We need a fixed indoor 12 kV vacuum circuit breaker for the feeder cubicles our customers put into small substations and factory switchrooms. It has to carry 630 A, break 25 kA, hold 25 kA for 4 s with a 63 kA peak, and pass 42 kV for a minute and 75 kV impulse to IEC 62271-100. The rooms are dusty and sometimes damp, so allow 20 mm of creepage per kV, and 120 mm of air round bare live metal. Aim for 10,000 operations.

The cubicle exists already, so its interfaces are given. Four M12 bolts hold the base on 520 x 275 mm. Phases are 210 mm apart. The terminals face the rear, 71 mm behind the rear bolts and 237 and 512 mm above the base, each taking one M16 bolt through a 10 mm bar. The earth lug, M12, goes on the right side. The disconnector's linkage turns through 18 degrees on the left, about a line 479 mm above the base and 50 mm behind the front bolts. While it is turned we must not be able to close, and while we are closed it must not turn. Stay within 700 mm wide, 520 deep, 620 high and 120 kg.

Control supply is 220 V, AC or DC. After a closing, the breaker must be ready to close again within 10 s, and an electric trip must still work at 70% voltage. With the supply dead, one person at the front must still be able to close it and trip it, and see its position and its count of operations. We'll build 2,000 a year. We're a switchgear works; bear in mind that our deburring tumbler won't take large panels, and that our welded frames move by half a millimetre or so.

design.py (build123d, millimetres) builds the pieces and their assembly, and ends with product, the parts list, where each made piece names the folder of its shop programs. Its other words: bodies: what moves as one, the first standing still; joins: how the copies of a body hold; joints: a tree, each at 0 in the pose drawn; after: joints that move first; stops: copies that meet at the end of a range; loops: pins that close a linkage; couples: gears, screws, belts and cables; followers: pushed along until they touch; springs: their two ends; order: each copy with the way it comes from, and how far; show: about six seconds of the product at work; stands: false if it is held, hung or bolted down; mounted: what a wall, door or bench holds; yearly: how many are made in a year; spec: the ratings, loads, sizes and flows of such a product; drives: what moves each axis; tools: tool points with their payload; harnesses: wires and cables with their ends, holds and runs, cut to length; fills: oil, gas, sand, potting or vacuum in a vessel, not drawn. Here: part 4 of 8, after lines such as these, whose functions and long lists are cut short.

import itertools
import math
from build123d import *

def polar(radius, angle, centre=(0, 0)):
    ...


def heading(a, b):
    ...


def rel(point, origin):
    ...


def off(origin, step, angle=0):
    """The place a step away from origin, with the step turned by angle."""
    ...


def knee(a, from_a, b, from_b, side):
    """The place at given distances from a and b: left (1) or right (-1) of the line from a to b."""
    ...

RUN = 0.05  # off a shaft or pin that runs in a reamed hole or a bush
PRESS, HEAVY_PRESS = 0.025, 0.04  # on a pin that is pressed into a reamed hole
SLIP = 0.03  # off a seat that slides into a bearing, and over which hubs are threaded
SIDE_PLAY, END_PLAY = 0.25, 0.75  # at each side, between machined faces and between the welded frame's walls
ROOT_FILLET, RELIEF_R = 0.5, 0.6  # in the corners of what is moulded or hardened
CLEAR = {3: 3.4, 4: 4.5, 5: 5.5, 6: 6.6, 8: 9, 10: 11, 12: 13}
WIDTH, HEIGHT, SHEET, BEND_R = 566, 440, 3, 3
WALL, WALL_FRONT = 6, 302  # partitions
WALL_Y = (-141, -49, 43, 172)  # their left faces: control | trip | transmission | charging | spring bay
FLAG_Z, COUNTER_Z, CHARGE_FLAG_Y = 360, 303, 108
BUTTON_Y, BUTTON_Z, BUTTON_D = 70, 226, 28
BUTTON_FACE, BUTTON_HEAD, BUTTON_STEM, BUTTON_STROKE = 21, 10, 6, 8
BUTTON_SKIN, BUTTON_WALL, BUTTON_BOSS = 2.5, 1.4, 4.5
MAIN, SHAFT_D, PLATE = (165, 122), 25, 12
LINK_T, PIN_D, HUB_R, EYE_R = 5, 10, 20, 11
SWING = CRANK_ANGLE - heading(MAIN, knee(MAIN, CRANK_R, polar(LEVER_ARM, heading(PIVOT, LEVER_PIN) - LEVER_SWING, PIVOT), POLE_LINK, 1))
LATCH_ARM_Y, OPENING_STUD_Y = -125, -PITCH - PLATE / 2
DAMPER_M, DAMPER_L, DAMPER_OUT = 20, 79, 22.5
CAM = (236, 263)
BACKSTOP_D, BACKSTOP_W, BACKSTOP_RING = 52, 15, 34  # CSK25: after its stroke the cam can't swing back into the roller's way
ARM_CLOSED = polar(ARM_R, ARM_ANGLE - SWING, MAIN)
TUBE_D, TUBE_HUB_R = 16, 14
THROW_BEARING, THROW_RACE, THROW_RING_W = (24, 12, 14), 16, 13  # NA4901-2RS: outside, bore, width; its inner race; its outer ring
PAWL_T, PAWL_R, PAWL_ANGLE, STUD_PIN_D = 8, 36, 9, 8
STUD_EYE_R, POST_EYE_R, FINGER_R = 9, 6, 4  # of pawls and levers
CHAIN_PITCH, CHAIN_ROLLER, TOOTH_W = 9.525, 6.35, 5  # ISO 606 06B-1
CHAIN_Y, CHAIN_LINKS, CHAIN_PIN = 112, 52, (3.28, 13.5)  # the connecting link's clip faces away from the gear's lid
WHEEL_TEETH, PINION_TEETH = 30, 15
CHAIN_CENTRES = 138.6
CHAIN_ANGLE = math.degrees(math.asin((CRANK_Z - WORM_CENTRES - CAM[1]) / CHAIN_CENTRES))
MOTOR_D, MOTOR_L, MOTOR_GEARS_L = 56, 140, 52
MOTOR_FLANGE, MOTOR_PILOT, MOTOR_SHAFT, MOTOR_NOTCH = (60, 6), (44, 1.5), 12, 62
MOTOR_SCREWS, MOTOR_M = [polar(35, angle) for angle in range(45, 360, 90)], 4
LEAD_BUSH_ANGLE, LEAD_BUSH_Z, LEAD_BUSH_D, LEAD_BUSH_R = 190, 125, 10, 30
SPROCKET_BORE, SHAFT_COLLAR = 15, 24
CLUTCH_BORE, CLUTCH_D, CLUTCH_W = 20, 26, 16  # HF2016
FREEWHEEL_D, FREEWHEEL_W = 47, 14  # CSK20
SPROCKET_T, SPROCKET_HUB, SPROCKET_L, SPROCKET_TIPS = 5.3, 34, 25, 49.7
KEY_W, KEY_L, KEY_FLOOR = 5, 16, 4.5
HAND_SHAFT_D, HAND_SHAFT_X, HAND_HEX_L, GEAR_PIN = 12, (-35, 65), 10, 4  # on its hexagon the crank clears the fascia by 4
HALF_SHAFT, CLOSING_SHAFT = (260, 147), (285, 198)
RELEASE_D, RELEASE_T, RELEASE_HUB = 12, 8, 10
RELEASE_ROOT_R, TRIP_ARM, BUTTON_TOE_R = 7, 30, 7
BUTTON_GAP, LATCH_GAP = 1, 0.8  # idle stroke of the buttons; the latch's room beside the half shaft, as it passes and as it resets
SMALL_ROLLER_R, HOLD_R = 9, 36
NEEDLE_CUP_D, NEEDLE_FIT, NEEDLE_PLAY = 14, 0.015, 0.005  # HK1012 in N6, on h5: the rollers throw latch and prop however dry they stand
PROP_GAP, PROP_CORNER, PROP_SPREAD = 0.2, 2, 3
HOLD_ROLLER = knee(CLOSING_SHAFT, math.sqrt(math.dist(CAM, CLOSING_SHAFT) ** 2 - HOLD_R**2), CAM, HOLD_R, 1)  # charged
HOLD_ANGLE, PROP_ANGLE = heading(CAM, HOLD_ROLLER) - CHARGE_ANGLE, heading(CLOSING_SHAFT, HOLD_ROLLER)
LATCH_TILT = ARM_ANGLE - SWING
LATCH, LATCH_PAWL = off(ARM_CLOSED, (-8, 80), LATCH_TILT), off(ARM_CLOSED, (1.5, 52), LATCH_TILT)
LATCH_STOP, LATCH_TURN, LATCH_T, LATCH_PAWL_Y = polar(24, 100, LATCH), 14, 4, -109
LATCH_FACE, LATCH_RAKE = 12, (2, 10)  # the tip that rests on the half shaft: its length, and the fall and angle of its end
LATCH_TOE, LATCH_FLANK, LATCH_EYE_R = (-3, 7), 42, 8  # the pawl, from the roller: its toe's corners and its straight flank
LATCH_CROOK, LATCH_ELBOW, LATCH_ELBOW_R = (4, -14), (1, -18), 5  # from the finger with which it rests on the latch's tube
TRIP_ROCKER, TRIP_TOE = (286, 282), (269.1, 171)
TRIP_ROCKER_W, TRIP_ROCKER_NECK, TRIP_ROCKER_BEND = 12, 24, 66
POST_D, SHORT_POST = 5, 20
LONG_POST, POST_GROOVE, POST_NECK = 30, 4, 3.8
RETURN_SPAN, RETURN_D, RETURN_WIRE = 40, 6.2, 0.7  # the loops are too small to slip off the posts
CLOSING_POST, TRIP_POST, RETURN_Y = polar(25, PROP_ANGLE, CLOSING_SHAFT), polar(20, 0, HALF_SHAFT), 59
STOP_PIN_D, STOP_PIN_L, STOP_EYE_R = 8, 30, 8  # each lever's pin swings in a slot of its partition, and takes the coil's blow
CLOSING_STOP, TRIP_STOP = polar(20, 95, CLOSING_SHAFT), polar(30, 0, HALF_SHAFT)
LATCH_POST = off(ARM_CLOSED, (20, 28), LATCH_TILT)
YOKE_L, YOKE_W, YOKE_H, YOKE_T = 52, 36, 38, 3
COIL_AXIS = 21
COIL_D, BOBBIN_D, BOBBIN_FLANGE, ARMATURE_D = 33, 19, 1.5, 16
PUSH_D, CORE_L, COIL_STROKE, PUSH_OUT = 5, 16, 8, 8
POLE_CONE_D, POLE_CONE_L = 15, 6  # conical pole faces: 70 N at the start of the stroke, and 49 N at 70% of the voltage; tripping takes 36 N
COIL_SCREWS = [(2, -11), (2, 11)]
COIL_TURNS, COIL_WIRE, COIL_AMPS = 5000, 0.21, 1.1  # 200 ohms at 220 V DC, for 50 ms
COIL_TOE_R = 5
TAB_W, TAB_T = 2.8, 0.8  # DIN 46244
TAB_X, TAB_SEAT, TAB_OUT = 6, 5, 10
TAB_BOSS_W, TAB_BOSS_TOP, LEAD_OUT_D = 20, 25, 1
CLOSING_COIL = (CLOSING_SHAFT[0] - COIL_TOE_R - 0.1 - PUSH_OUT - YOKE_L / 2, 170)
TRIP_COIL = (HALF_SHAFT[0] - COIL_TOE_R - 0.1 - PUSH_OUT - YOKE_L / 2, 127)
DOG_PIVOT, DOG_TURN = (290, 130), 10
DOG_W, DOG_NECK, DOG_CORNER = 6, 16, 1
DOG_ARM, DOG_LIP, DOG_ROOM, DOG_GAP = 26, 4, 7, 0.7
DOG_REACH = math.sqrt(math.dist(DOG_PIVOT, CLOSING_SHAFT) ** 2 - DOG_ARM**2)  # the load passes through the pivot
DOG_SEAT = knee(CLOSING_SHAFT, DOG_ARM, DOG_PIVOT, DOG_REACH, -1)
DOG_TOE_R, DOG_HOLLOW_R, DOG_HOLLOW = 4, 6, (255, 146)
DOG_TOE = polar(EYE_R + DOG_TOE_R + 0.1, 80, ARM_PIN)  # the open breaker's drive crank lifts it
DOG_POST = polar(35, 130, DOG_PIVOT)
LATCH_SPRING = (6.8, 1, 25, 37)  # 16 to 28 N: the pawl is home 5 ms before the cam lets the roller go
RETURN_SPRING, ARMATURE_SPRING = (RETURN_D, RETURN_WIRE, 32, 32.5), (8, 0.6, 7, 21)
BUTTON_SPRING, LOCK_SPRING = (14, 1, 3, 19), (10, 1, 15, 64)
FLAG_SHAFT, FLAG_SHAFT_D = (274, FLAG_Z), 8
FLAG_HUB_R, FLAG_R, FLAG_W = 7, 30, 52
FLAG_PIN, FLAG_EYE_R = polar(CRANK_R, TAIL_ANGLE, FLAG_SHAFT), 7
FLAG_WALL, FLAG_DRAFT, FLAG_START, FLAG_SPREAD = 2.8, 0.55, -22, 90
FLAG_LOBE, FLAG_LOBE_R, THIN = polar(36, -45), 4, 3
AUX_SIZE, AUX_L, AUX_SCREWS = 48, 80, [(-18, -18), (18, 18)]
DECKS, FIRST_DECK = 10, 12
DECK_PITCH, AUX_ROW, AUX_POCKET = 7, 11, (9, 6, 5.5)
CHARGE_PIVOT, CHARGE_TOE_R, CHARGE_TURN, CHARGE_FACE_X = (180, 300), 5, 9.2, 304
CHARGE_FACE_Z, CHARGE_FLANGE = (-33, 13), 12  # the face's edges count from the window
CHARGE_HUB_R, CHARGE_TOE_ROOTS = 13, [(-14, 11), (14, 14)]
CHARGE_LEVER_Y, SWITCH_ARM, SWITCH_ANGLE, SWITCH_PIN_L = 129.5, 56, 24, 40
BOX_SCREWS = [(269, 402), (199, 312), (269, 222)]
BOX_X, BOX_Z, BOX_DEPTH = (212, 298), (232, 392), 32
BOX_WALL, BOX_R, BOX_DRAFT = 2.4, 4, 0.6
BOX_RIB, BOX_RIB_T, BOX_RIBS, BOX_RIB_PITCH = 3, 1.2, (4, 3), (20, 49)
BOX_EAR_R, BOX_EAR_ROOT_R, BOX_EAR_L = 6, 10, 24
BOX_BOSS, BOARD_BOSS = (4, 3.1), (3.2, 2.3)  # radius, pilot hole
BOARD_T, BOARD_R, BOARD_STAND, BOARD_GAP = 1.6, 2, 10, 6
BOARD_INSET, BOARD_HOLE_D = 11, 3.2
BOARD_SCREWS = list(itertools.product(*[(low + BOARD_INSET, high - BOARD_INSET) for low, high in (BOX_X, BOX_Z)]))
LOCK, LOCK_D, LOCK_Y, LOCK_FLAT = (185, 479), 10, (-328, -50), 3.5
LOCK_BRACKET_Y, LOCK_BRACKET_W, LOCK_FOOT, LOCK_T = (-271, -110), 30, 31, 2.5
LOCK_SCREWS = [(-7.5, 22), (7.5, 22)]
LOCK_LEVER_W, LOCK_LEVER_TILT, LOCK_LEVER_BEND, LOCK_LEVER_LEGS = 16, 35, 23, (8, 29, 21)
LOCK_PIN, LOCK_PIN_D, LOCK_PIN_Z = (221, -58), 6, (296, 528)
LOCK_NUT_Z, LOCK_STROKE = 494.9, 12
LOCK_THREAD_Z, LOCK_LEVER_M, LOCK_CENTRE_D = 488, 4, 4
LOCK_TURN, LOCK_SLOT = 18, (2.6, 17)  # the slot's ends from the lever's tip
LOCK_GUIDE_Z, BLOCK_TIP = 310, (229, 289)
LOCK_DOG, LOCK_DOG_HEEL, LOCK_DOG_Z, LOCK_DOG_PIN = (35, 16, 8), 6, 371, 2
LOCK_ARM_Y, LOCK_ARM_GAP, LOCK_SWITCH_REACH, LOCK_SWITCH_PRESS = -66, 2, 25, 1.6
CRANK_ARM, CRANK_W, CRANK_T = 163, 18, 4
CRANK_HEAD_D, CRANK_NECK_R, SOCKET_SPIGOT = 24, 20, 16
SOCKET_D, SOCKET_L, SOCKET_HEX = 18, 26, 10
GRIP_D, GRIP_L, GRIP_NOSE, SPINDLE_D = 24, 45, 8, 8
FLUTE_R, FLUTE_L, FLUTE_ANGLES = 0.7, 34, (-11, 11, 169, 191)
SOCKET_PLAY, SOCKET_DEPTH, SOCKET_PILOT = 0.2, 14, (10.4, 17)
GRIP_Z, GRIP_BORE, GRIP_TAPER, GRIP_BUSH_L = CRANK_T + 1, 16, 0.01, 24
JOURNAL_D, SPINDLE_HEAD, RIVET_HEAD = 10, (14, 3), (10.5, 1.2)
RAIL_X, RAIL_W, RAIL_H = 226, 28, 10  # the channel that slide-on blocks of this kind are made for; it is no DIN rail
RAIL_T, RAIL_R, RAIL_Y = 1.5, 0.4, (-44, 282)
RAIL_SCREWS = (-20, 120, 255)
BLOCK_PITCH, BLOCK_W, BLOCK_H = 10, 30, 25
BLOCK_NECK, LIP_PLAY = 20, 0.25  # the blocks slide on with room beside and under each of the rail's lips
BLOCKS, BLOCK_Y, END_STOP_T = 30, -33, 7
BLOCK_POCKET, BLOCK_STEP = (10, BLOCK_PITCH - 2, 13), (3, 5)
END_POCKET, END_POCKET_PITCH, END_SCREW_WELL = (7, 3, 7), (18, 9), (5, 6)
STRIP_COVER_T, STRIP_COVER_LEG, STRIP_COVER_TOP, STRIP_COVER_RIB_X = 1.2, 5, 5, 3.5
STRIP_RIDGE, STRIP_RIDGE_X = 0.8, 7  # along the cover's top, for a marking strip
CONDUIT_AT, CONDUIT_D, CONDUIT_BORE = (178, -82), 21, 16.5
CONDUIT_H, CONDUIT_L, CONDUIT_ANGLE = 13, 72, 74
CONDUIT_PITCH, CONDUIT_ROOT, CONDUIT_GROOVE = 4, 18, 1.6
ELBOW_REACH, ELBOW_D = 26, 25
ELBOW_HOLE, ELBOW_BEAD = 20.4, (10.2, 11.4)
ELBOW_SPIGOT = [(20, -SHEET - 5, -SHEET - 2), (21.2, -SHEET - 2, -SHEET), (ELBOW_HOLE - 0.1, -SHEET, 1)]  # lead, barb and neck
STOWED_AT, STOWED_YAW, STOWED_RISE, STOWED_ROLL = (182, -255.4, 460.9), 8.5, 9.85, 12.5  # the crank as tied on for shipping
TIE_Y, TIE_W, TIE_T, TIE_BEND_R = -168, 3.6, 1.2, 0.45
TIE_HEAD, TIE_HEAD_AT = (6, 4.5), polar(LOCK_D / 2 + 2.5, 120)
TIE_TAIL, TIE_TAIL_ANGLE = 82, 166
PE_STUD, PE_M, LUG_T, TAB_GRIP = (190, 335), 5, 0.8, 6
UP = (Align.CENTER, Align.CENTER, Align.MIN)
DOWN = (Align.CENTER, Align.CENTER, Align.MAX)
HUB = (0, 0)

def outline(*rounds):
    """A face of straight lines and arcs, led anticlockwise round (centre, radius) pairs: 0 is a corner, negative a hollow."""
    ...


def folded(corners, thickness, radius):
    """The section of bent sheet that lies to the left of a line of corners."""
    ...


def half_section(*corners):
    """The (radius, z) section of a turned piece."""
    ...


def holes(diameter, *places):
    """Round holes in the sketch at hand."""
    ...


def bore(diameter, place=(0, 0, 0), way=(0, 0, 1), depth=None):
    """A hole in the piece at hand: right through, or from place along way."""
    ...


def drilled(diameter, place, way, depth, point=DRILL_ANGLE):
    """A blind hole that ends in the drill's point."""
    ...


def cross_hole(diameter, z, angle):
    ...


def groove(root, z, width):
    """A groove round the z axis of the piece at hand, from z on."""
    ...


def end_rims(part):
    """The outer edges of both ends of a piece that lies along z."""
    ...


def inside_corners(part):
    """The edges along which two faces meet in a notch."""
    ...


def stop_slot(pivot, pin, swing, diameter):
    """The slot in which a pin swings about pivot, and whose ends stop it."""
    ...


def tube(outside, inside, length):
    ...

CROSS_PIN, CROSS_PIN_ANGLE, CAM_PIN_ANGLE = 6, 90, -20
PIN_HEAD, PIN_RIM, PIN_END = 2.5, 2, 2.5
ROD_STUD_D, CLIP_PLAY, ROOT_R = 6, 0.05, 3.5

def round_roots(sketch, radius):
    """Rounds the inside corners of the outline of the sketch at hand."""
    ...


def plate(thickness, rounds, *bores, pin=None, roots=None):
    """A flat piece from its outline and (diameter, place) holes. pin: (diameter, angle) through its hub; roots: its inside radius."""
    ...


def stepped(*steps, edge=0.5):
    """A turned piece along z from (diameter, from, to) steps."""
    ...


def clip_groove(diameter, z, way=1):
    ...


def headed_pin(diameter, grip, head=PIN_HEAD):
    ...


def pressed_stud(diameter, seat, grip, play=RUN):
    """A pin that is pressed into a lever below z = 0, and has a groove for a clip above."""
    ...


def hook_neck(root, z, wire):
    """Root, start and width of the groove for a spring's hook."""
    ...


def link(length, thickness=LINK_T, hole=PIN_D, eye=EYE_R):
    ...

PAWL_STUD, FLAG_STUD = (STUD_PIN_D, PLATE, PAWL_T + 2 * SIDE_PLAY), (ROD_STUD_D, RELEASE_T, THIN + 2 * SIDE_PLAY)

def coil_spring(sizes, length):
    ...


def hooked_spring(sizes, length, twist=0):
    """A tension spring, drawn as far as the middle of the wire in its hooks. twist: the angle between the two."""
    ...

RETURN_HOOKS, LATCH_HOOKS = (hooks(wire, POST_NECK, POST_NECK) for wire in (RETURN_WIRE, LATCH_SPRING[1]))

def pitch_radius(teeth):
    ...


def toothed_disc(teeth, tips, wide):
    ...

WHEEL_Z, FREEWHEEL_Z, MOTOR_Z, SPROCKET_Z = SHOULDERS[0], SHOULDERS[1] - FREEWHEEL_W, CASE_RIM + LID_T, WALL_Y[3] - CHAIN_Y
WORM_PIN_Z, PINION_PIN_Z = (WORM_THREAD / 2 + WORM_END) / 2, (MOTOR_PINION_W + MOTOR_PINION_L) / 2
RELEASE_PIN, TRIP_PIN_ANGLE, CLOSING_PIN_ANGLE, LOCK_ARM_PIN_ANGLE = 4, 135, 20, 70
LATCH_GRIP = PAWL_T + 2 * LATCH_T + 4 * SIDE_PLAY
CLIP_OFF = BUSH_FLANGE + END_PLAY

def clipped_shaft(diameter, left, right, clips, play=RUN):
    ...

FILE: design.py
def release_lever(arms, pin_angle, *bores, roots=ROOT_R):
    with BuildPart() as lever:
        with BuildSketch() as sketch:
            Circle(RELEASE_HUB)
            for rounds in arms:
                add(outline(*rounds))
            round_roots(sketch, roots)
            holes(RELEASE_D, HUB)
            for diameter, place in bores:
                holes(diameter, place)
        extrude(amount=RELEASE_T)
        cross_hole(RELEASE_PIN, RELEASE_T / 2, pin_angle)
    return lever.part


def make_trip_lever():
    post, stop = rel(TRIP_POST, HALF_SHAFT), rel(TRIP_STOP, HALF_SHAFT)
    return release_lever([[((0, TRIP_COIL[1] - HALF_SHAFT[1]), COIL_TOE_R), ((0, TRIP_ARM), COIL_TOE_R)],
                          [(HUB, RELEASE_ROOT_R), (stop, STOP_EYE_R)]],
                         TRIP_PIN_ANGLE, (POST_D, post), (STOP_PIN_D, stop), roots=2.5)


def make_closing_lever():
    reach = math.dist(CLOSING_SHAFT, HOLD_ROLLER) - SMALL_ROLLER_R - PROP_GAP
    first, last = ((polar(reach - PROP_CORNER, PROP_ANGLE + way * PROP_SPREAD), PROP_CORNER) for way in (-1, 1))
    prop = [first, (HUB, reach), last, (HUB, RELEASE_ROOT_R)]
    toes = [((0, CLOSING_COIL[1] - CLOSING_SHAFT[1]), COIL_TOE_R), ((0, BUTTON_Z - CLOSING_SHAFT[1]), BUTTON_TOE_R)]
    post, stop = rel(CLOSING_POST, CLOSING_SHAFT), rel(CLOSING_STOP, CLOSING_SHAFT)
    return release_lever([toes, prop, [(HUB, RELEASE_ROOT_R), (stop, STOP_EYE_R)]], CLOSING_PIN_ANGLE, (POST_D, post), (STOP_PIN_D, stop))


def make_blocking_arm():
    return release_lever([[(HUB, 2 * FINGER_R), (rel(BLOCK_TIP, CLOSING_SHAFT), FINGER_R)]], CLOSING_PIN_ANGLE)


def make_lock_arm():  # its nose lands on the dog and its lip stops it; the lifted dog has room between nose and hub
    nose, lip, hollow = DOG_ARM - DOG_W / 2, DOG_ARM + DOG_W / 2, DOG_W / 2
    rounds = [((DOG_ARM, -2 * DOG_LIP), DOG_W / 2 + DOG_LIP), ((lip + DOG_LIP / 2, DOG_LIP / 2), DOG_LIP / 2),
              ((lip - DOG_CORNER, DOG_CORNER - DOG_GAP), -DOG_CORNER),
              ((nose, -DOG_GAP), 0), ((nose - hollow, hollow - DOG_ROOM), -hollow),
              ((RELEASE_HUB + hollow, hollow - DOG_ROOM), -hollow)]
    turned = [(off(HUB, centre, heading(CLOSING_SHAFT, DOG_SEAT)), radius) for centre, radius in rounds]
    return plate(RELEASE_T, [(HUB, RELEASE_HUB), *turned], (RELEASE_D, HUB), pin=(RELEASE_PIN, LOCK_ARM_PIN_ANGLE))


def make_closing_lock():
    way, side = heading(DOG_PIVOT, DOG_SEAT) - DOG_TURN, DOG_W / 2 - DOG_CORNER
    dog = [(off(HUB, (DOG_REACH - DOG_CORNER, across), way), DOG_CORNER) for across in (-side, side)]
    crook = off(HUB, (DOG_REACH - DOG_NECK, DOG_W / 2 + DOG_HOLLOW_R), way)
    tail = [(crook, -DOG_HOLLOW_R), (rel(DOG_TOE, DOG_PIVOT), DOG_TOE_R), (rel(DOG_HOLLOW, DOG_PIVOT), -DOG_HOLLOW_R)]
    return plate(RELEASE_T, [(HUB, TUBE_HUB_R), *dog, *tail], (TUBE_D, HUB), (POST_D, rel(DOG_POST, DOG_PIVOT)))


def make_trip_rocker():
    edge, neck, bend = TRIP_ROCKER_W / 2, -TRIP_ROCKER_NECK, -TRIP_ROCKER_BEND
    rounds = [(HUB, TUBE_HUB_R), ((-edge, neck), 0), ((-edge, bend), 0),
              (rel(TRIP_TOE, TRIP_ROCKER), FINGER_R), ((0, bend), edge), ((edge, neck), 0)]
    return plate(RELEASE_T, rounds, (TUBE_D, HUB))


def make_latch_plate():
    pawl, stop, reach = rel(LATCH_PAWL, LATCH), rel(LATCH_STOP, LATCH), math.dist(LATCH, HALF_SHAFT) - LATCH_GAP
    tail = heading(LATCH, knee(LATCH, reach, HALF_SHAFT, RELEASE_D / 2 + LATCH_GAP, -1))
    tip = [(polar(reach - fall, tail - angle), 0) for fall, angle in (LATCH_RAKE, (0, 0), (LATCH_FACE, 0))]
    with BuildPart() as latch:
        with BuildSketch():
            add(outline((HUB, TUBE_HUB_R), (pawl, STUD_EYE_R), *tip, (off(HUB, stop, -LATCH_TURN), EYE_R - 1), (stop, EYE_R)))
            add(stop_slot(HUB, stop, -LATCH_TURN, PIN_D), mode=Mode.SUBTRACT)
            holes(TUBE_D, HUB)
            holes(STUD_PIN_D, pawl)
        extrude(amount=LATCH_T)
    return latch.part


def make_latch_pawl():  # drawn about the roller of the closed breaker, which presses along +y
    pivot, post, axle = (off(HUB, rel(place, ARM_CLOSED), -LATCH_TILT) for place in (LATCH_PAWL, LATCH_POST, LATCH))
    toe, tip = [((x, SMALL_ROLLER_R + 0.3), 0) for x in LATCH_TOE], polar(TUBE_D / 2 + FINGER_R, 180, axle)
    finger = [(off(tip, LATCH_CROOK), 0), (tip, FINGER_R), (off(tip, LATCH_ELBOW), LATCH_ELBOW_R)]
    return plate(PAWL_T, [*toe, (post, POST_EYE_R), (pivot, LATCH_EYE_R), *finger, ((LATCH_TOE[0], LATCH_FLANK), 0)],
                 (STUD_PIN_D, pivot), (POST_D, post), roots=ROOT_R)


def make_latch_pin():
    return headed_pin(STUD_PIN_D, LATCH_GRIP)


def post(length):  # knurled where it is pressed in
    with BuildPart() as pin:
        add(stepped((POST_D + PRESS, 0, length)))
        groove(*hook_neck(POST_NECK, length - POST_GROOVE, RETURN_WIRE))
    return pin.part


def make_short_post():
    return post(SHORT_POST)


def make_long_post():
    return post(LONG_POST)


STOP_PIN_FITS = [(STOP_PIN_D + HEAVY_PRESS, 0, RELEASE_T), (STOP_PIN_D - RUN, RELEASE_T, STOP_PIN_L)]


def make_stop_pin():  # its head keeps the blows from working it out of the lever
    return stepped((STOP_PIN_D + 2 * PIN_RIM, -PIN_HEAD, 0), *STOP_PIN_FITS)

def make_return_spring():
    return hooked_spring(RETURN_SPRING, RETURN_SPAN + sum(RETURN_HOOKS))


def make_latch_spring():
    return hooked_spring(LATCH_SPRING, RETURN_SPAN + sum(LATCH_HOOKS))


# Release coils: the turned pieces lie along z from the middle of the yoke, and push toward +z

BOBBIN_L, CORE_FACE, CORE_POCKET, PUSH_SEAT = YOKE_L - 2 * YOKE_T - 0.6, YOKE_L / 2 - CORE_L, COIL_STROKE, 10
CORE_BORE, CORE_POCKET_D, CORE_SPIGOT, CORE_HEAD = PUSH_D + 0.2, 8.5, 10, (12, 1)
CORE_END = YOKE_L / 2 + CORE_HEAD[1]
ARMATURE_FACE = CORE_FACE - COIL_STROKE - 0.2  # the push pin's collar leaves a residual gap
WINDING_L, BOBBIN_BORE, BOBBIN_DRAFT, TAB_Z = BOBBIN_L - 2 * BOBBIN_FLANGE, ARMATURE_D + 0.2, 0.2, -BOBBIN_L / 2 - TAB_T / 2


def make_coil_yoke():
    with BuildPart() as yoke:
        with BuildSketch(Plane.XZ):
            add(folded([(-YOKE_L / 2, YOKE_H), (-YOKE_L / 2, 0), (YOKE_L / 2, 0), (YOKE_L / 2, YOKE_H)], YOKE_T, 2.5))
        extrude(amount=YOKE_W / 2, both=True)
        for diameter, way in ((ARMATURE_D, -1), (CORE_SPIGOT, 1)):
            bore(diameter, (0, 0, COIL_AXIS), (way, 0, 0), YOKE_L)
        for x, y in COIL_SCREWS:
            bore(3, (x, y, 0))
    return yoke.part


def tab_seats():
    with BuildPart() as seats:
        with Locations((-TAB_X, TAB_BOSS_TOP, TAB_Z), (TAB_X, TAB_BOSS_TOP, TAB_Z)):
            Box(TAB_W - 2 * PRESS, 2 * TAB_SEAT, TAB_T)
    return seats.part


def make_bobbin():
    end, cheek, bore_r = BOBBIN_L / 2, WINDING_L / 2, BOBBIN_BORE / 2
    flange = [(bore_r + BOBBIN_DRAFT, end), (COIL_D / 2, end), (COIL_D / 2, cheek + BOBBIN_DRAFT), (BOBBIN_D / 2, cheek)]
    with BuildPart() as bobbin:
        revolve(half_section((bore_r, 0), *[(radius, -z) for radius, z in flange], *flange[::-1]), Axis.Z)
        fillet(inside_corners(bobbin.part), ROOT_FILLET)
        # the boss lies against the yoke's edge, so that the bobbin can't turn
        for foot, thickness in ((BOBBIN_D / 2, BOBBIN_FLANGE), (YOKE_W / 2 + 0.1, 2 * BOBBIN_FLANGE + TAB_T)):
            with BuildSketch(Plane.XY.offset(-cheek - BOBBIN_DRAFT)):
                Trapezoid(TAB_BOSS_W, TAB_BOSS_TOP, 89, align=(Align.CENTER, Align.MIN))
                Rectangle(COIL_D, 2 * foot, mode=Mode.SUBTRACT)
            extrude(amount=BOBBIN_DRAFT - thickness)
        add(tab_seats(), mode=Mode.SUBTRACT)
    return bobbin.part


def make_winding():
    bend = TAB_BOSS_TOP + LEAD_OUT_D
    with BuildPart() as winding:
        Cylinder((COIL_D - 1) / 2, WINDING_L)
        for x in (-TAB_X, TAB_X):  # its sleeved ends are wrapped on the tabs and soldered
            with Locations(Plane((x, COIL_D / 3, (LEAD_OUT_D - WINDING_L) / 2 + 0.1), z_dir=(0, 1, 0))):
                Cylinder(LEAD_OUT_D / 2, bend + LEAD_OUT_D / 2 - COIL_D / 3, align=UP)
            with Locations((x, bend, TAB_Z + TAB_T / 2)):
                Cylinder(0.4 * LEAD_OUT_D, BOBBIN_FLANGE + LEAD_OUT_D / 2, align=UP)
                Box(TAB_W, LEAD_OUT_D, 2 * COIL_WIRE, align=UP)
        bore(BOBBIN_D)
        chamfer(winding.edges(Select.LAST).filter_by(GeomType.CIRCLE), ROOT_FILLET)
    return winding.part


def make_coil_tab():
    with BuildPart() as tab:
        Box(TAB_W, TAB_SEAT + TAB_OUT, TAB_T, align=(Align.CENTER, Align.MIN, Align.CENTER))
        chamfer(tab.edges().filter_by(Axis.Z), 0.5)
    return tab.part


def plain_core(tail):
    """The fixed pole, whose shoulder takes the armature's blow, with a tail that stands out of the yoke."""
    shoulder = YOKE_L / 2 - YOKE_T
    with BuildPart() as core:
        add(stepped((ARMATURE_D - 2 * RUN, CORE_FACE - POLE_CONE_L, shoulder), (CORE_SPIGOT - RUN, shoulder, YOKE_L / 2 + tail), edge=0.2))
        with Locations((0, 0, CORE_FACE)):
            Cone(POLE_CONE_D / 2, CORE_POCKET_D / 2, POLE_CONE_L, align=DOWN, mode=Mode.SUBTRACT)
        bore(CORE_BORE)
        bore(CORE_POCKET_D, (0, 0, CORE_FACE), depth=CORE_POCKET)
    return core.part


def make_coil_core():  # riveted into the yoke
    with BuildPart() as core:
        add(plain_core(CORE_HEAD[1]))
        with Locations((0, 0, YOKE_L / 2)):
            add(tube(CORE_HEAD[0], CORE_BORE, CORE_HEAD[1]))
        fillet(core.faces().sort_by(Axis.Z)[-1].outer_wire().edges(), 0.6)
    return core.part


def make_armature():
    with BuildPart() as armature:
        add(stepped((ARMATURE_D - 2 * RUN, -YOKE_L / 2 - COIL_STROKE, ARMATURE_FACE - POLE_CONE_L), edge=0.2))
        with Locations((0, 0, ARMATURE_FACE)):
            Cone(POLE_CONE_D / 2, CORE_POCKET_D / 2, POLE_CONE_L, align=DOWN)
        drilled(PUSH_D - 0.2, (0, 0, ARMATURE_FACE), (0, 0, -1), PUSH_SEAT + 2)
        bore(PUSH_D, (0, 0, ARMATURE_FACE), (0, 0, -1), PUSH_SEAT + 1)
    return armature.part


def make_push_pin():
    with BuildPart() as pin:
        add(stepped((PUSH_D + PRESS, ARMATURE_FACE - PUSH_SEAT, ARMATURE_FACE),
                    (PUSH_D + 1.5, ARMATURE_FACE, CORE_FACE), (PUSH_D, CORE_FACE, YOKE_L / 2 + PUSH_OUT)))
        clip_groove(PUSH_D, CORE_END)
    return pin.part


def make_armature_spring():
    return coil_spring(ARMATURE_SPRING, CORE_FACE + CORE_POCKET - ARMATURE_FACE)


def make_button_spring():
    return coil_spring(BUTTON_SPRING, BUTTON_STROKE + BUTTON_HEAD - BUTTON_SKIN)


# Flags and board box

FLAG_CROSS_PIN = 3
AUX_FLAT, AUX_FLAT_Z, AUX_SOCKET, PEG_L = 3, -WALL_Y[0], 15, 7
FLAG_HUBS = (LATCH_ARM_Y + RELEASE_T / 2, 0, LOCK_ARM_Y)  # crank, flag, interlock arm
FLAG_SHAFT_CLIPS = (WALL_Y[1] - CLIP_OFF, WALL_Y[0] + WALL + CLIP_OFF)


def make_flag_shaft():
    with BuildPart() as shaft:
        add(clipped_shaft(FLAG_SHAFT_D, WALL_Y[0] - AUX_SOCKET, FLAG_W / 2, FLAG_SHAFT_CLIPS))
        with Locations((AUX_FLAT, 0, AUX_FLAT_Z)):
            # turns the auxiliary switch
            Box(FLAG_SHAFT_D, FLAG_SHAFT_D, AUX_SOCKET, align=(Align.MIN, Align.CENTER, Align.MIN), mode=Mode.SUBTRACT)
        for y in FLAG_HUBS:
            cross_hole(FLAG_CROSS_PIN, -y, CROSS_PIN_ANGLE)
    return shaft.part


def make_flag_crank():
    pin = rel(FLAG_PIN, FLAG_SHAFT)
    return plate(RELEASE_T, [(HUB, FLAG_SHAFT_D), (pin, FLAG_EYE_R)], (FLAG_SHAFT_D, HUB),
                 (ROD_STUD_D, pin), pin=(FLAG_CROSS_PIN, CROSS_PIN_ANGLE))


def make_flag_rod():
    return link(math.dist(MAIN, FLAG_SHAFT), THIN, ROD_STUD_D, FLAG_EYE_R)


def make_flag_stud():
    return pressed_stud(*FLAG_STUD)


def plain_position_flag():
    end, wall, draft, start, spread = FLAG_W / 2, FLAG_WALL, FLAG_DRAFT, FLAG_START, FLAG_SPREAD
    middle = start + spread / 2
    with BuildPart() as flag:
        with BuildSketch(Plane.XY.offset(end)) as drum:
            with BuildLine():
                for radius in (FLAG_R, FLAG_R - wall):
                    CenterArc(HUB, radius, start, spread)
                for angle in (start, start + spread):
                    Line(polar(FLAG_R - wall, angle), polar(FLAG_R, angle))
            make_face()
        extrude(drum.sketch, FLAG_W, (0, 0, -1), taper=draft)
        Cone(FLAG_HUB_R - FLAG_W * math.tan(math.radians(draft)), FLAG_HUB_R, FLAG_W)
        with BuildSketch(Plane.XY.offset(end - wall)):
            add(outline((HUB, 0), (polar(FLAG_R - 1, start + 1), 0),
                        *[(polar(FLAG_R - 1, middle + k * spread / 4), 0) for k in (-1, 0, 1)], (polar(FLAG_R - 1, start + spread - 1), 0)))
            add(outline((HUB, FLAG_HUB_R - 1), (FLAG_LOBE, FLAG_LOBE_R + 1), (polar(FLAG_R - 5, start + 5), 0)))
        extrude(amount=wall)
        with Locations((*FLAG_LOBE, end)):  # this peg works the counter
            Cone(FLAG_LOBE_R, FLAG_LOBE_R - 0.1, PEG_L, align=UP)
        fillet(inside_corners(flag.part).filter_by(lambda edge: edge.is_closed), ROOT_FILLET)
        add(peg_core(), mode=Mode.SUBTRACT)
    return flag.part


def peg_core():
    with BuildPart() as core:
        with Locations((*FLAG_LOBE, FLAG_W / 2)):
            Cone(FLAG_LOBE_R / 2, FLAG_LOBE_R / 2 - 0.2, 2 * (PEG_L - 2))
    return core.part


def make_position_flag():
    with BuildPart() as flag:
        add(plain_position_flag())
        bore(FLAG_SHAFT_D)
        cross_hole(FLAG_CROSS_PIN, 0, CROSS_PIN_ANGLE)
    return flag.part


def make_charge_flag():
    face, low, high = CHARGE_FACE_X - CHARGE_PIVOT[0], *[FLAG_Z - CHARGE_PIVOT[1] + z for z in CHARGE_FACE_Z]
    toe, root = rel(polar(HUB_R + CHARGE_TOE_R, 90, CAM), CHARGE_PIVOT), face - CHARGE_FLANGE
    rear, front = ((off(toe, step), 0) for step in CHARGE_TOE_ROOTS)
    with BuildPart() as flag:
        add(plate(THIN, [(HUB, CHARGE_HUB_R), rear, (toe, CHARGE_TOE_R), front, ((root, low), 0), ((root, high), 0)],
                  (TUBE_D, HUB), (POST_D, polar(SWITCH_ARM, SWITCH_ANGLE))))
        with BuildSketch(Plane.XZ.offset(-high)):
            add(folded([(root, 0), (face, 0), (face, CHARGE_LEVER_Y + THIN - CHARGE_FLAG_Y + FLAG_W / 2)], THIN, BEND_R))
        extrude(amount=high - low)
    return flag.part


BOX_MIDDLE, BOX_SIZE = (sum(BOX_X) / 2, sum(BOX_Z) / 2), (BOX_X[1] - BOX_X[0], BOX_Z[1] - BOX_Z[0])
BOX_FLOOR = BOX_RIB + BOX_WALL
BOARD_SIZE, BOARD_HOLES = [side - 2 * BOARD_GAP for side in BOX_SIZE], [rel(screw, BOX_MIDDLE) for screw in BOARD_SCREWS]


def make_board_box():  # its ribbed back lies on the side plate at z = 0
    with BuildPart() as box:
        with BuildSketch(Plane((*BOX_MIDDLE, -BOX_RIB))):
            RectangleRounded(*BOX_SIZE, BOX_R)
        extrude(amount=-BOX_DEPTH, taper=BOX_DRAFT)
        with BuildSketch(Plane.XY.offset(-BOX_RIB)):  # ears
            for screw in BOX_SCREWS:
                add(outline((screw, BOX_EAR_R), (polar(BOX_EAR_L, heading(screw, BOX_MIDDLE), screw), BOX_EAR_ROOT_R)))
        extrude(amount=-BOX_WALL)
        with BuildPart(mode=Mode.SUBTRACT) as room:
            with BuildSketch(Plane((*BOX_MIDDLE, -BOX_FLOOR))):
                RectangleRounded(BOX_SIZE[0] - 2 * BOX_WALL, BOX_SIZE[1] - 2 * BOX_WALL, BOX_R - BOX_WALL)
            extrude(amount=-BOX_DEPTH, taper=-BOX_DRAFT)
            fillet(room.faces().sort_by(Axis.Z)[-1].edges(), 1)
        with BuildSketch(Plane((*BOX_MIDDLE, 0))):  # ribs
            with GridLocations(BOX_RIB_PITCH[0], 0, BOX_RIBS[0], 1):
                Rectangle(BOX_RIB_T, BOX_SIZE[1] - 2)
            with GridLocations(0, BOX_RIB_PITCH[1], 1, BOX_RIBS[1]):
                Rectangle(BOX_SIZE[0] - 2, BOX_RIB_T)
        extrude(amount=-BOX_RIB)
        with Locations(*BOX_SCREWS):
            Cylinder(BOX_BOSS[0], BOX_RIB, align=DOWN)
        for places, root, top, radius, pilot in ((BOX_SCREWS, -BOX_RIB, -BOARD_STAND, *BOX_BOSS),
                                                 (BOARD_SCREWS, -BOX_FLOOR, -BOX_FLOOR - BOARD_STAND, *BOARD_BOSS)):
            with Locations(*[(*place, top) for place in places]):
                Cone(radius - 0.15, radius, root - top, align=UP)
                Cone(pilot / 2, pilot / 2 - 0.1, BOARD_STAND, align=UP, mode=Mode.SUBTRACT)
        fillet(inside_corners(box.part), ROOT_FILLET)
    return box.part


def make_control_board():  # rectifiers and anti-pumping relay
    with BuildPart() as board:
        with BuildSketch():
            RectangleRounded(*BOARD_SIZE, BOARD_R)
            holes(BOARD_HOLE_D, *BOARD_HOLES)
        extrude(amount=BOARD_T)
    return board.part


# Interlock, hand crank and terminal rail

LOCK_FLAT_W = LOCK_LEVER_W + 1
LOCK_LEVER_Y = (LOCK_Y[0] + LOCK_LEVER_W / 2, LOCK_PIN[1])
LOCK_CLIPS = (LOCK_BRACKET_Y[1] - LOCK_T - SIDE_PLAY, LOCK_BRACKET_Y[0] + LOCK_T + SIDE_PLAY)


def make_interlock_bracket():
    high = LOCK[1] - HEIGHT
    with BuildPart() as bracket:
        with BuildSketch(Plane.YZ):
            add(folded([(0, high), (0, 0), (LOCK_FOOT, 0)], LOCK_T, LOCK_T))
        extrude(amount=LOCK_BRACKET_W / 2, both=True)
        with BuildSketch(Plane.XZ):
            with Locations((0, high)):
                Circle(LOCK_BRACKET_W / 2)
        extrude(amount=-LOCK_T)
        bore(LOCK_D + 0.2, (0, 0, high), (0, 1, 0))
        for x, y in LOCK_SCREWS:
            bore(CLEAR[5], (x, y, 0))
    return bracket.part


def make_interlock_rod():
    with BuildPart() as rod:
        add(clipped_shaft(LOCK_D, *LOCK_Y, LOCK_CLIPS, play=0))  # bright bar
        with Locations((0, 0, -LOCK_Y[0])):  # centre hole
            Cone(0, LOCK_CENTRE_D / 2, LOCK_CENTRE_D * math.sqrt(3) / 2, align=DOWN, mode=Mode.SUBTRACT)
        for y in LOCK_LEVER_Y:
            with Locations(Location((*polar(LOCK_FLAT, LOCK_LEVER_TILT + 90), -y), (0, 0, LOCK_LEVER_TILT))):
                Box(LOCK_D, LOCK_D, LOCK_FLAT_W, align=(Align.CENTER, Align.MIN, Align.CENTER), mode=Mode.SUBTRACT)
            cross_hole(LOCK_LEVER_M, -y, LOCK_LEVER_TILT + 90)
    return rod.part


def make_interlock_lever():
    heel, first, second = LOCK_LEVER_LEGS
    tip = polar(second, -LOCK_LEVER_BEND, (first, 0))
    with BuildPart() as lever:
        with BuildSketch():
            add(folded([(-heel, 0), (first, 0), tip], LOCK_T, 2 * LOCK_T))
        extrude(amount=LOCK_LEVER_W / 2, both=True)
        cross_hole(CLEAR[4], 0, 90)
        with BuildSketch(Plane((*polar(-sum(LOCK_SLOT) / 2, -LOCK_LEVER_BEND, tip), 0),
                               x_dir=(0, 0, 1), z_dir=(*polar(1, 90 - LOCK_LEVER_BEND), 0))):
            SlotOverall(LOCK_SLOT[1] - LOCK_SLOT[0], CLEAR[LOCK_PIN_D], rotation=90)
        extrude(amount=LOCK_T, mode=Mode.SUBTRACT)
    return lever.part


def make_interlock_pin():
    with BuildPart() as pin:
        add(stepped((LOCK_PIN_D, *LOCK_PIN_Z), edge=1.5))
        clip_groove(LOCK_PIN_D, HEIGHT - SHEET, -1)
        cross_hole(LOCK_DOG_PIN, LOCK_DOG_Z + LOCK_DOG[2] / 2, CROSS_PIN_ANGLE)
    return pin.part


def make_interlock_dog():  # its flank slides along the partition
    with BuildPart() as dog:
        with BuildSketch():
            with Locations((LOCK_DOG[0] / 2 - LOCK_DOG_HEEL, 0)):
                RectangleRounded(*LOCK_DOG[:2], 2)
            holes(LOCK_PIN_D, HUB)
        extrude(amount=LOCK_DOG[2])
        cross_hole(LOCK_DOG_PIN, LOCK_DOG[2] / 2, CROSS_PIN_ANGLE)
    return dog.part


def make_interlock_arm():  # in the closed breaker its tip stands just under the dog
    tip = off(HUB, rel((LOCK_PIN[0], LOCK_DOG_Z - LOCK_ARM_GAP - FINGER_R), FLAG_SHAFT), SWING)
    return plate(RELEASE_T, [(HUB, FLAG_SHAFT_D), (tip, FINGER_R)], (FLAG_SHAFT_D, HUB), pin=(FLAG_CROSS_PIN, CROSS_PIN_ANGLE))


def make_interlock_spring():
    return coil_spring(LOCK_SPRING, LOCK_NUT_Z - HEIGHT)


def make_crank_arm():
    with BuildPart() as arm:
        with BuildSketch() as sketch:
            add(outline((HUB, CRANK_W / 2), ((CRANK_ARM, 0), CRANK_W / 2)))
            with Locations((CRANK_ARM, 0)):
                Circle(CRANK_HEAD_D / 2)
            round_roots(sketch, CRANK_NECK_R)
            holes(SPINDLE_D, HUB)
            holes(SOCKET_SPIGOT, (CRANK_ARM, 0))
        extrude(amount=CRANK_T)
    return arm.part


def hexagon(flats, start, end, mode=Mode.ADD):
    """A hexagon along z on the piece at hand."""
    extrude(Face(Wire.make_polygon([(*polar(flats / math.sqrt(3), 60 * k), start) for k in range(6)])),
            amount=end - start, dir=(0, 0, 1), mode=mode)


def make_crank_socket():
    with BuildPart() as socket:
        add(stepped((SOCKET_D, -SOCKET_L, 0), (SOCKET_SPIGOT - RUN, 0, CRANK_T)))
        drilled(SOCKET_PILOT[0], (0, 0, -SOCKET_L), (0, 0, 1), SOCKET_PILOT[1])
        hexagon(SOCKET_HEX + SOCKET_PLAY, -SOCKET_L, SOCKET_DEPTH - SOCKET_L, Mode.SUBTRACT)
    return socket.part


def plain_spindle(tail):
    """The grip's spindle, with a tail that stands out behind the arm."""
    head = GRIP_Z + GRIP_BUSH_L + SIDE_PLAY
    return stepped((SPINDLE_D - 2 * RUN, -tail, CRANK_T), (JOURNAL_D - 2 * RUN, CRANK_T, head),
                   (SPINDLE_HEAD[0], head, head + SPINDLE_HEAD[1]))


def make_crank_spindle():  # riveted into the arm
    with BuildPart() as spindle:
        add(plain_spindle(RIVET_HEAD[1]))
        Cylinder(RIVET_HEAD[0] / 2, RIVET_HEAD[1], align=DOWN)
        fillet(spindle.edges().sort_by(Axis.Z)[0], 0.8)
    return spindle.part


def grip_bore(z):
    """The radius of the grip's drafted bore."""
    return GRIP_BORE / 2 - (z - GRIP_Z) * GRIP_TAPER


def make_grip_bush():  # knurled and pressed into the grip, it turns on the spindle
    start, end = CRANK_T + SIDE_PLAY, GRIP_Z + GRIP_BUSH_L
    with BuildPart() as bush:
        with Locations((0, 0, start)):
            Cone(grip_bore(start) + 0.04, grip_bore(end) + 0.04, end - start, align=UP)
        chamfer(bush.edges().sort_by(Axis.Z)[-1], 0.5)
        bore(JOURNAL_D)
    return bush.part


def grip_room():
    floor, corner = GRIP_Z + GRIP_L - 3.5, 3
    with BuildPart() as room:
        with BuildSketch(Plane.XZ):
            add(outline(((0, GRIP_Z), 0), ((GRIP_BORE / 2, GRIP_Z), 0),
                        ((grip_bore(floor) - corner, floor - corner), corner), ((0, floor), 0)))
        revolve(axis=Axis.Z)
    return room.part


def make_crank_grip():
    start, end = GRIP_Z, GRIP_Z + GRIP_L
    with BuildPart() as grip:
        with BuildSketch(Plane.XZ):
            add(outline(((0, start), 0), ((GRIP_D / 2 - 3, start + 1), 1),
                        ((GRIP_D / 2 - GRIP_NOSE, end - GRIP_NOSE), GRIP_NOSE), ((0, end), 0)))
        revolve(axis=Axis.Z)
        for angle in FLUTE_ANGLES:
            root, crest = Vector(*polar(GRIP_D / 2 - 2, angle), start - 1), Vector(*polar(GRIP_D / 2, angle), end - GRIP_NOSE)
            bore(2 * FLUTE_R, root, crest - root, FLUTE_L)
        add(grip_room(), mode=Mode.SUBTRACT)
    return grip.part


def make_terminal_rail():
    half, lip = RAIL_W / 2, BLOCK_NECK / 2 + LIP_PLAY
    with BuildPart() as rail:
        with BuildSketch(Plane.XZ.offset(-RAIL_Y[1])):
            add(folded([(-lip, RAIL_H), (-half, RAIL_H), (-half, 0), (half, 0), (half, RAIL_H), (lip, RAIL_H)], RAIL_T, RAIL_R))
        extrude(amount=RAIL_Y[1] - RAIL_Y[0])
        for y in RAIL_SCREWS:
            bore(CLEAR[4], (0, y, 0))
    return rail.part


def rail_rider(thickness, high, slot=RAIL_T):
    """A block along +y whose foot takes the rail's lips in two slots."""
    with BuildPart() as rider:
        with BuildSketch(Plane.XZ):
            with Locations((0, RAIL_H + (high + BLOCK_STEP[1]) / 2)):
                RectangleRounded(BLOCK_W, high - BLOCK_STEP[1], 1.5)
            with Locations((0, RAIL_H + BLOCK_STEP[1] / 2)):
                Rectangle(BLOCK_W - 2 * BLOCK_STEP[0], BLOCK_STEP[1])
            with Locations((0, RAIL_H - slot / 2)):
                Rectangle(BLOCK_NECK, slot)
            with Locations((0, RAIL_H - slot - 1)):
                Rectangle(RAIL_W - 2 * RAIL_T - 1, 2)
        extrude(amount=-thickness)
    return rider.part


CLAMP_X, CLAMP_Z = (BLOCK_W - BLOCK_POCKET[0]) / 2, RAIL_H + BLOCK_H - BLOCK_POCKET[2]


def make_terminal_block():
    with BuildPart() as block:
        add(rail_rider(BLOCK_PITCH, BLOCK_H, RAIL_T + LIP_PLAY))
        with Locations(*[(way * CLAMP_X, BLOCK_PITCH / 2, CLAMP_Z) for way in (-1, 1)]):
            Box(*BLOCK_POCKET, align=UP, mode=Mode.SUBTRACT)
            add(stepped((3, -1, LUG_T), (6.5, LUG_T, 4)))  # clamping screws, for forks M3
    return block.part


def make_end_stop():
    with BuildPart() as stop:
        add(rail_rider(END_STOP_T, BLOCK_H))
        with Locations(*[(0, END_STOP_T / 2, RAIL_H + (BLOCK_H + BLOCK_STEP[1] + way * END_POCKET_PITCH[1]) / 2) for way in (-1, 1)]):
            with GridLocations(END_POCKET_PITCH[0], END_STOP_T, 2, 2):
                Box(*END_POCKET, mode=Mode.SUBTRACT)
        bore(END_SCREW_WELL[0], (0, END_STOP_T / 2, RAIL_H + BLOCK_H), (0, 0, -1), END_SCREW_WELL[1])
    return stop.part


def make_terminal_cover():
    wall, low, top = STRIP_COVER_T, RAIL_H + BLOCK_H - STRIP_COVER_LEG, RAIL_H + BLOCK_H + STRIP_COVER_TOP
    half = BLOCK_W / 2 + wall
    with BuildPart() as cover:
        with BuildSketch(Plane.XZ):
            add(folded([(half, low), (half, top), (-half, top), (-half, low)], wall, 2))
            with Locations((-STRIP_COVER_RIB_X, top - wall), (STRIP_COVER_RIB_X, top - wall)):
                Rectangle(wall, top - wall - RAIL_H - BLOCK_H, align=(Align.CENTER, Align.MAX))
            with Locations((-STRIP_RIDGE_X, top), (STRIP_RIDGE_X, top)):
                Circle(STRIP_RIDGE)
        extrude(amount=-BLOCKS * BLOCK_PITCH)
    return cover.part


def make_conduit_elbow():  # snaps into the top plate; its mouth looks along +x
    bend = Axis((CONDUIT_H, 0, 0), (0, 1, 0))
    with BuildPart() as elbow:
        add(stepped(*ELBOW_SPIGOT))
        for diameter, mode in ((ELBOW_D - 1, Mode.ADD), (CONDUIT_BORE, Mode.SUBTRACT)):
            with BuildSketch():
                Circle(diameter / 2)
            revolve(axis=bend, revolution_arc=90, mode=mode)
        with Locations(Location((0, 0, CONDUIT_H), (0, 90, 0))):
            add(stepped((ELBOW_D, CONDUIT_H, ELBOW_REACH), edge=0.4))
        bore(CONDUIT_BORE, way=(0, 0, -1), depth=CONDUIT_H)
        for diameter, start, depth in ((CONDUIT_D, 0, ELBOW_BEAD[0]), (CONDUIT_D - 1, 0, ELBOW_REACH),
                                       (CONDUIT_D, ELBOW_BEAD[1], ELBOW_REACH)):  # a bead catches in the conduit
            bore(diameter, (CONDUIT_H + start, 0, CONDUIT_H), (1, 0, 0), depth)
    return elbow.part


def make_conduit():
    with BuildPart() as conduit:
        add(tube(CONDUIT_D, CONDUIT_BORE, CONDUIT_L - CONDUIT_H))
        for z in range(CONDUIT_PITCH // 2, CONDUIT_L - CONDUIT_H - CONDUIT_PITCH // 2, CONDUIT_PITCH):
            groove(CONDUIT_ROOT, z, CONDUIT_GROOVE)
    return conduit.part


STOWED = Pos(STOWED_AT) * Rot(0, 0, -STOWED_YAW) * Rot(STOWED_RISE, 0, 0) * Rot(0, STOWED_ROLL, 0) * Plane.YZ.location


def make_cable_tie():  # round the interlock rod and the crank's arm; drawn about the rod
    plane, corners = Plane((0, TIE_Y, 0), z_dir=(0, 1, 0)), []
    for across, through in ((-1, 0), (-1, 1), (1, 1), (1, 0)):
        corner = Axis((0, across * CRANK_W / 2, through * CRANK_T), (1, 0, 0)).located(STOWED).intersect(plane)
        corners.append(rel((corner.X, corner.Z), LOCK))
    with BuildPart() as tie:
        with BuildSketch():
            add(outline((HUB, LOCK_D / 2 + TIE_T), *[(corner, TIE_BEND_R + TIE_T) for corner in corners]))
            with Locations(Location(TIE_HEAD_AT, TIE_TAIL_ANGLE)):
                Rectangle(*TIE_HEAD)
                Rectangle(TIE_TAIL, TIE_T, align=(Align.MIN, Align.CENTER))
            add(outline((HUB, LOCK_D / 2), *[(corner, TIE_BEND_R) for corner in corners]), mode=Mode.SUBTRACT)
        extrude(amount=TIE_W / 2, both=True)
    return tie.part


# Bought units

PLANET_CARRIER_D, PLANET_CARRIER_Z = 36, (14, 24)  # of the motor's last planetary stage


def make_gear_motor():  # its flange lies on z = 0
    side, thick = MOTOR_FLANGE
    with BuildPart() as case:
        with BuildSketch():
            RectangleRounded(side, side, 4)
            holes(CLEAR[4], *MOTOR_SCREWS)
        extrude(amount=thick)
        Cylinder(MOTOR_PILOT[0] / 2, MOTOR_PILOT[1], align=DOWN)
        add(stepped((MOTOR_D - 4, 0, MOTOR_GEARS_L + 2)))
        add(stepped((MOTOR_D, MOTOR_GEARS_L, MOTOR_L - 6), edge=1.5))
        add(stepped((22, MOTOR_GEARS_L, MOTOR_L), edge=1.5))
        with Locations(Plane((0, 0, LEAD_BUSH_Z), z_dir=(*polar(1, LEAD_BUSH_ANGLE), 0))):
            add(stepped((LEAD_BUSH_D, 0, LEAD_BUSH_R)))  # its two leads come out here
        bore(MOTOR_SHAFT + RUN, (0, 0, PLANET_CARRIER_Z[0]), (0, 0, -1), MOTOR_GEARS_L)
        bore(PLANET_CARRIER_D + 3, (0, 0, PLANET_CARRIER_Z[0]), depth=PLANET_CARRIER_Z[1] - PLANET_CARRIER_Z[0] + SIDE_PLAY)
    return case.part


def make_motor_output():  # its tip is z = 0
    start, end = (MOTOR_Z - FREEWHEEL_Z + z for z in PLANET_CARRIER_Z)
    with BuildPart() as shaft:
        add(stepped((MOTOR_SHAFT - RUN, 0, start), (PLANET_CARRIER_D, start, end)))
        cross_hole(GEAR_PIN, PINION_PIN_Z, 0)
    return shaft.part


def make_freewheel():
    with BuildPart() as freewheel:
        add(tube(FREEWHEEL_D, CLUTCH_BORE, FREEWHEEL_W))
        chamfer(freewheel.edges().filter_by(GeomType.CIRCLE), 0.6)
        with Locations((0, 0, 0), (0, 0, FREEWHEEL_W - 0.5)):  # seals between its rings
            add(tube(FREEWHEEL_D - 7, CLUTCH_BORE + 8, 0.5), mode=Mode.SUBTRACT)
    return freewheel.part


def make_backstop_inner_ring():
    return tube(BACKSTOP_RING, SHAFT_D, BACKSTOP_W)


def make_backstop_outer_ring():  # with its balls and sprags
    return tube(BACKSTOP_D, BACKSTOP_RING + 2 * RUN, BACKSTOP_W)


def make_roller_clutch():  # with its rollers at rest
    with BuildPart() as clutch:
        add(tube(CLUTCH_D, CLUTCH_BORE + RUN, CLUTCH_W))
        chamfer(clutch.edges().filter_by(GeomType.CIRCLE), 0.4)
    return clutch.part


def make_needle_bearing():  # drawn cup and needles as one
    with BuildPart() as bearing:
        add(tube(NEEDLE_CUP_D, PIN_D + SLIP, PLATE))
        chamfer(bearing.edges().filter_by(GeomType.CIRCLE), 0.4)
    return bearing.part


def make_throw_inner_ring():
    return tube(THROW_RACE, *THROW_BEARING[1:])


def make_throw_outer_ring():  # with its needles and seals
    return tube(THROW_BEARING[0], THROW_RACE + SLIP, THROW_RING_W)


def make_motor_key():
    with BuildPart() as key:
        with BuildSketch():
            SlotOverall(KEY_L, KEY_W)
        extrude(amount=KEY_W)
        chamfer(end_rims(key.part), 0.3)
    return key.part


def make_motor_sprocket():
    with BuildPart() as sprocket:
        add(toothed_disc(PINION_TEETH, SPROCKET_TIPS, SPROCKET_T))
        Cylinder(SPROCKET_HUB / 2, SPROCKET_L - SPROCKET_T / 2, align=UP)
        bore(SPROCKET_BORE)
        Box(KEY_FLOOR + KEY_W + 0.3, KEY_W, 3 * SPROCKET_L, align=(Align.MIN, Align.CENTER, Align.CENTER), mode=Mode.SUBTRACT)
        for way in ((1, 0, 0), (0, 1, 0)):
            bore(5, (0, 0, SPROCKET_L / 2), way, SPROCKET_HUB)
    return sprocket.part


CHAIN_LEAN = math.degrees(math.asin((pitch_radius(WHEEL_TEETH) - pitch_radius(PINION_TEETH)) / CHAIN_CENTRES))
# in pitches
CHAIN_RUN, CHAIN_WRAP = CHAIN_CENTRES * math.cos(math.radians(CHAIN_LEAN)) / CHAIN_PITCH, PINION_TEETH * (0.5 - CHAIN_LEAN / 180)
WHEEL_ANGLE = CHAIN_ANGLE + 90 - CHAIN_LEAN
SPROCKET_ANGLE = WHEEL_ANGLE - (math.ceil(CHAIN_RUN) - CHAIN_RUN) * 360 / PINION_TEETH


def chain_pin(k):
    """Where the chain's pins lie, with the wheel at the origin and the sprocket on +x."""
    big, small, far, top = pitch_radius(WHEEL_TEETH), pitch_radius(PINION_TEETH), (CHAIN_CENTRES, 0), 90 - CHAIN_LEAN
    if k < CHAIN_RUN:
        return polar(k * CHAIN_PITCH, top - 90, polar(big, top))
    if k < CHAIN_RUN + CHAIN_WRAP:
        return polar(small, top - (k - CHAIN_RUN) * 360 / PINION_TEETH, far)
    if k < 2 * CHAIN_RUN + CHAIN_WRAP:
        return polar((k - CHAIN_RUN - CHAIN_WRAP) * CHAIN_PITCH, -top - 90, polar(small, -top, far))
    return polar(big, -top - (k - 2 * CHAIN_RUN - CHAIN_WRAP) * 360 / WHEEL_TEETH)


def make_chain():
    pins = [chain_pin(k) for k in range(CHAIN_LINKS)]
    links = [Location(polar(math.dist(a, b) / 2, heading(a, b), a), heading(a, b)) for a, b in zip(pins, pins[1:] + pins[:1])]
    with BuildPart() as chain:
        with BuildSketch():
            with Locations(*pins):
                Circle(CHAIN_ROLLER / 2)
        extrude(amount=4.6, both=True)
        with Locations(*pins):
            Cylinder(CHAIN_PIN[0] / 2, CHAIN_PIN[1])
        for places, inside, thickness in ((links[::2], 2.86, 1.3), (links[1::2], 4.35, 1)):
            with BuildSketch(Plane.XY.offset(inside), Plane.XY.offset(-inside - thickness)):
                with Locations(*places):
                    SlotCenterToCenter(CHAIN_PITCH, 8.26)
            extrude(amount=thickness)
    return chain.part


def make_damper():
    with BuildPart() as body:
        add(stepped((DAMPER_M - 3, -DAMPER_L, 0), (DAMPER_M, 8 - DAMPER_L, -3)))
        bore(6.5, way=(0, 0, -1), depth=27)
    return body.part

def make_damper_rod():
    return stepped((6.3, -12.6, DAMPER_OUT - 7), (15, DAMPER_OUT - 7, DAMPER_OUT), edge=1)


def make_auxiliary_switch():  # each deck has a make contact between its upper terminals, and a break contact between the lower
    with BuildPart() as switch:
        with BuildSketch():
            RectangleRounded(AUX_SIZE, AUX_SIZE, 5)
        extrude(amount=AUX_L)
        with Locations(*[(0, 0, FIRST_DECK + k * DECK_PITCH) for k in range(DECKS)]):
            with GridLocations(2 * AUX_ROW, AUX_SIZE - AUX_POCKET[1], 2, 2):
                Box(*AUX_POCKET, mode=Mode.SUBTRACT)
        bore(14 + 2 * RUN, depth=AUX_SOCKET + 5)
        for screw in AUX_SCREWS:
            bore(4, (*screw, 0), depth=8)
    return switch.part
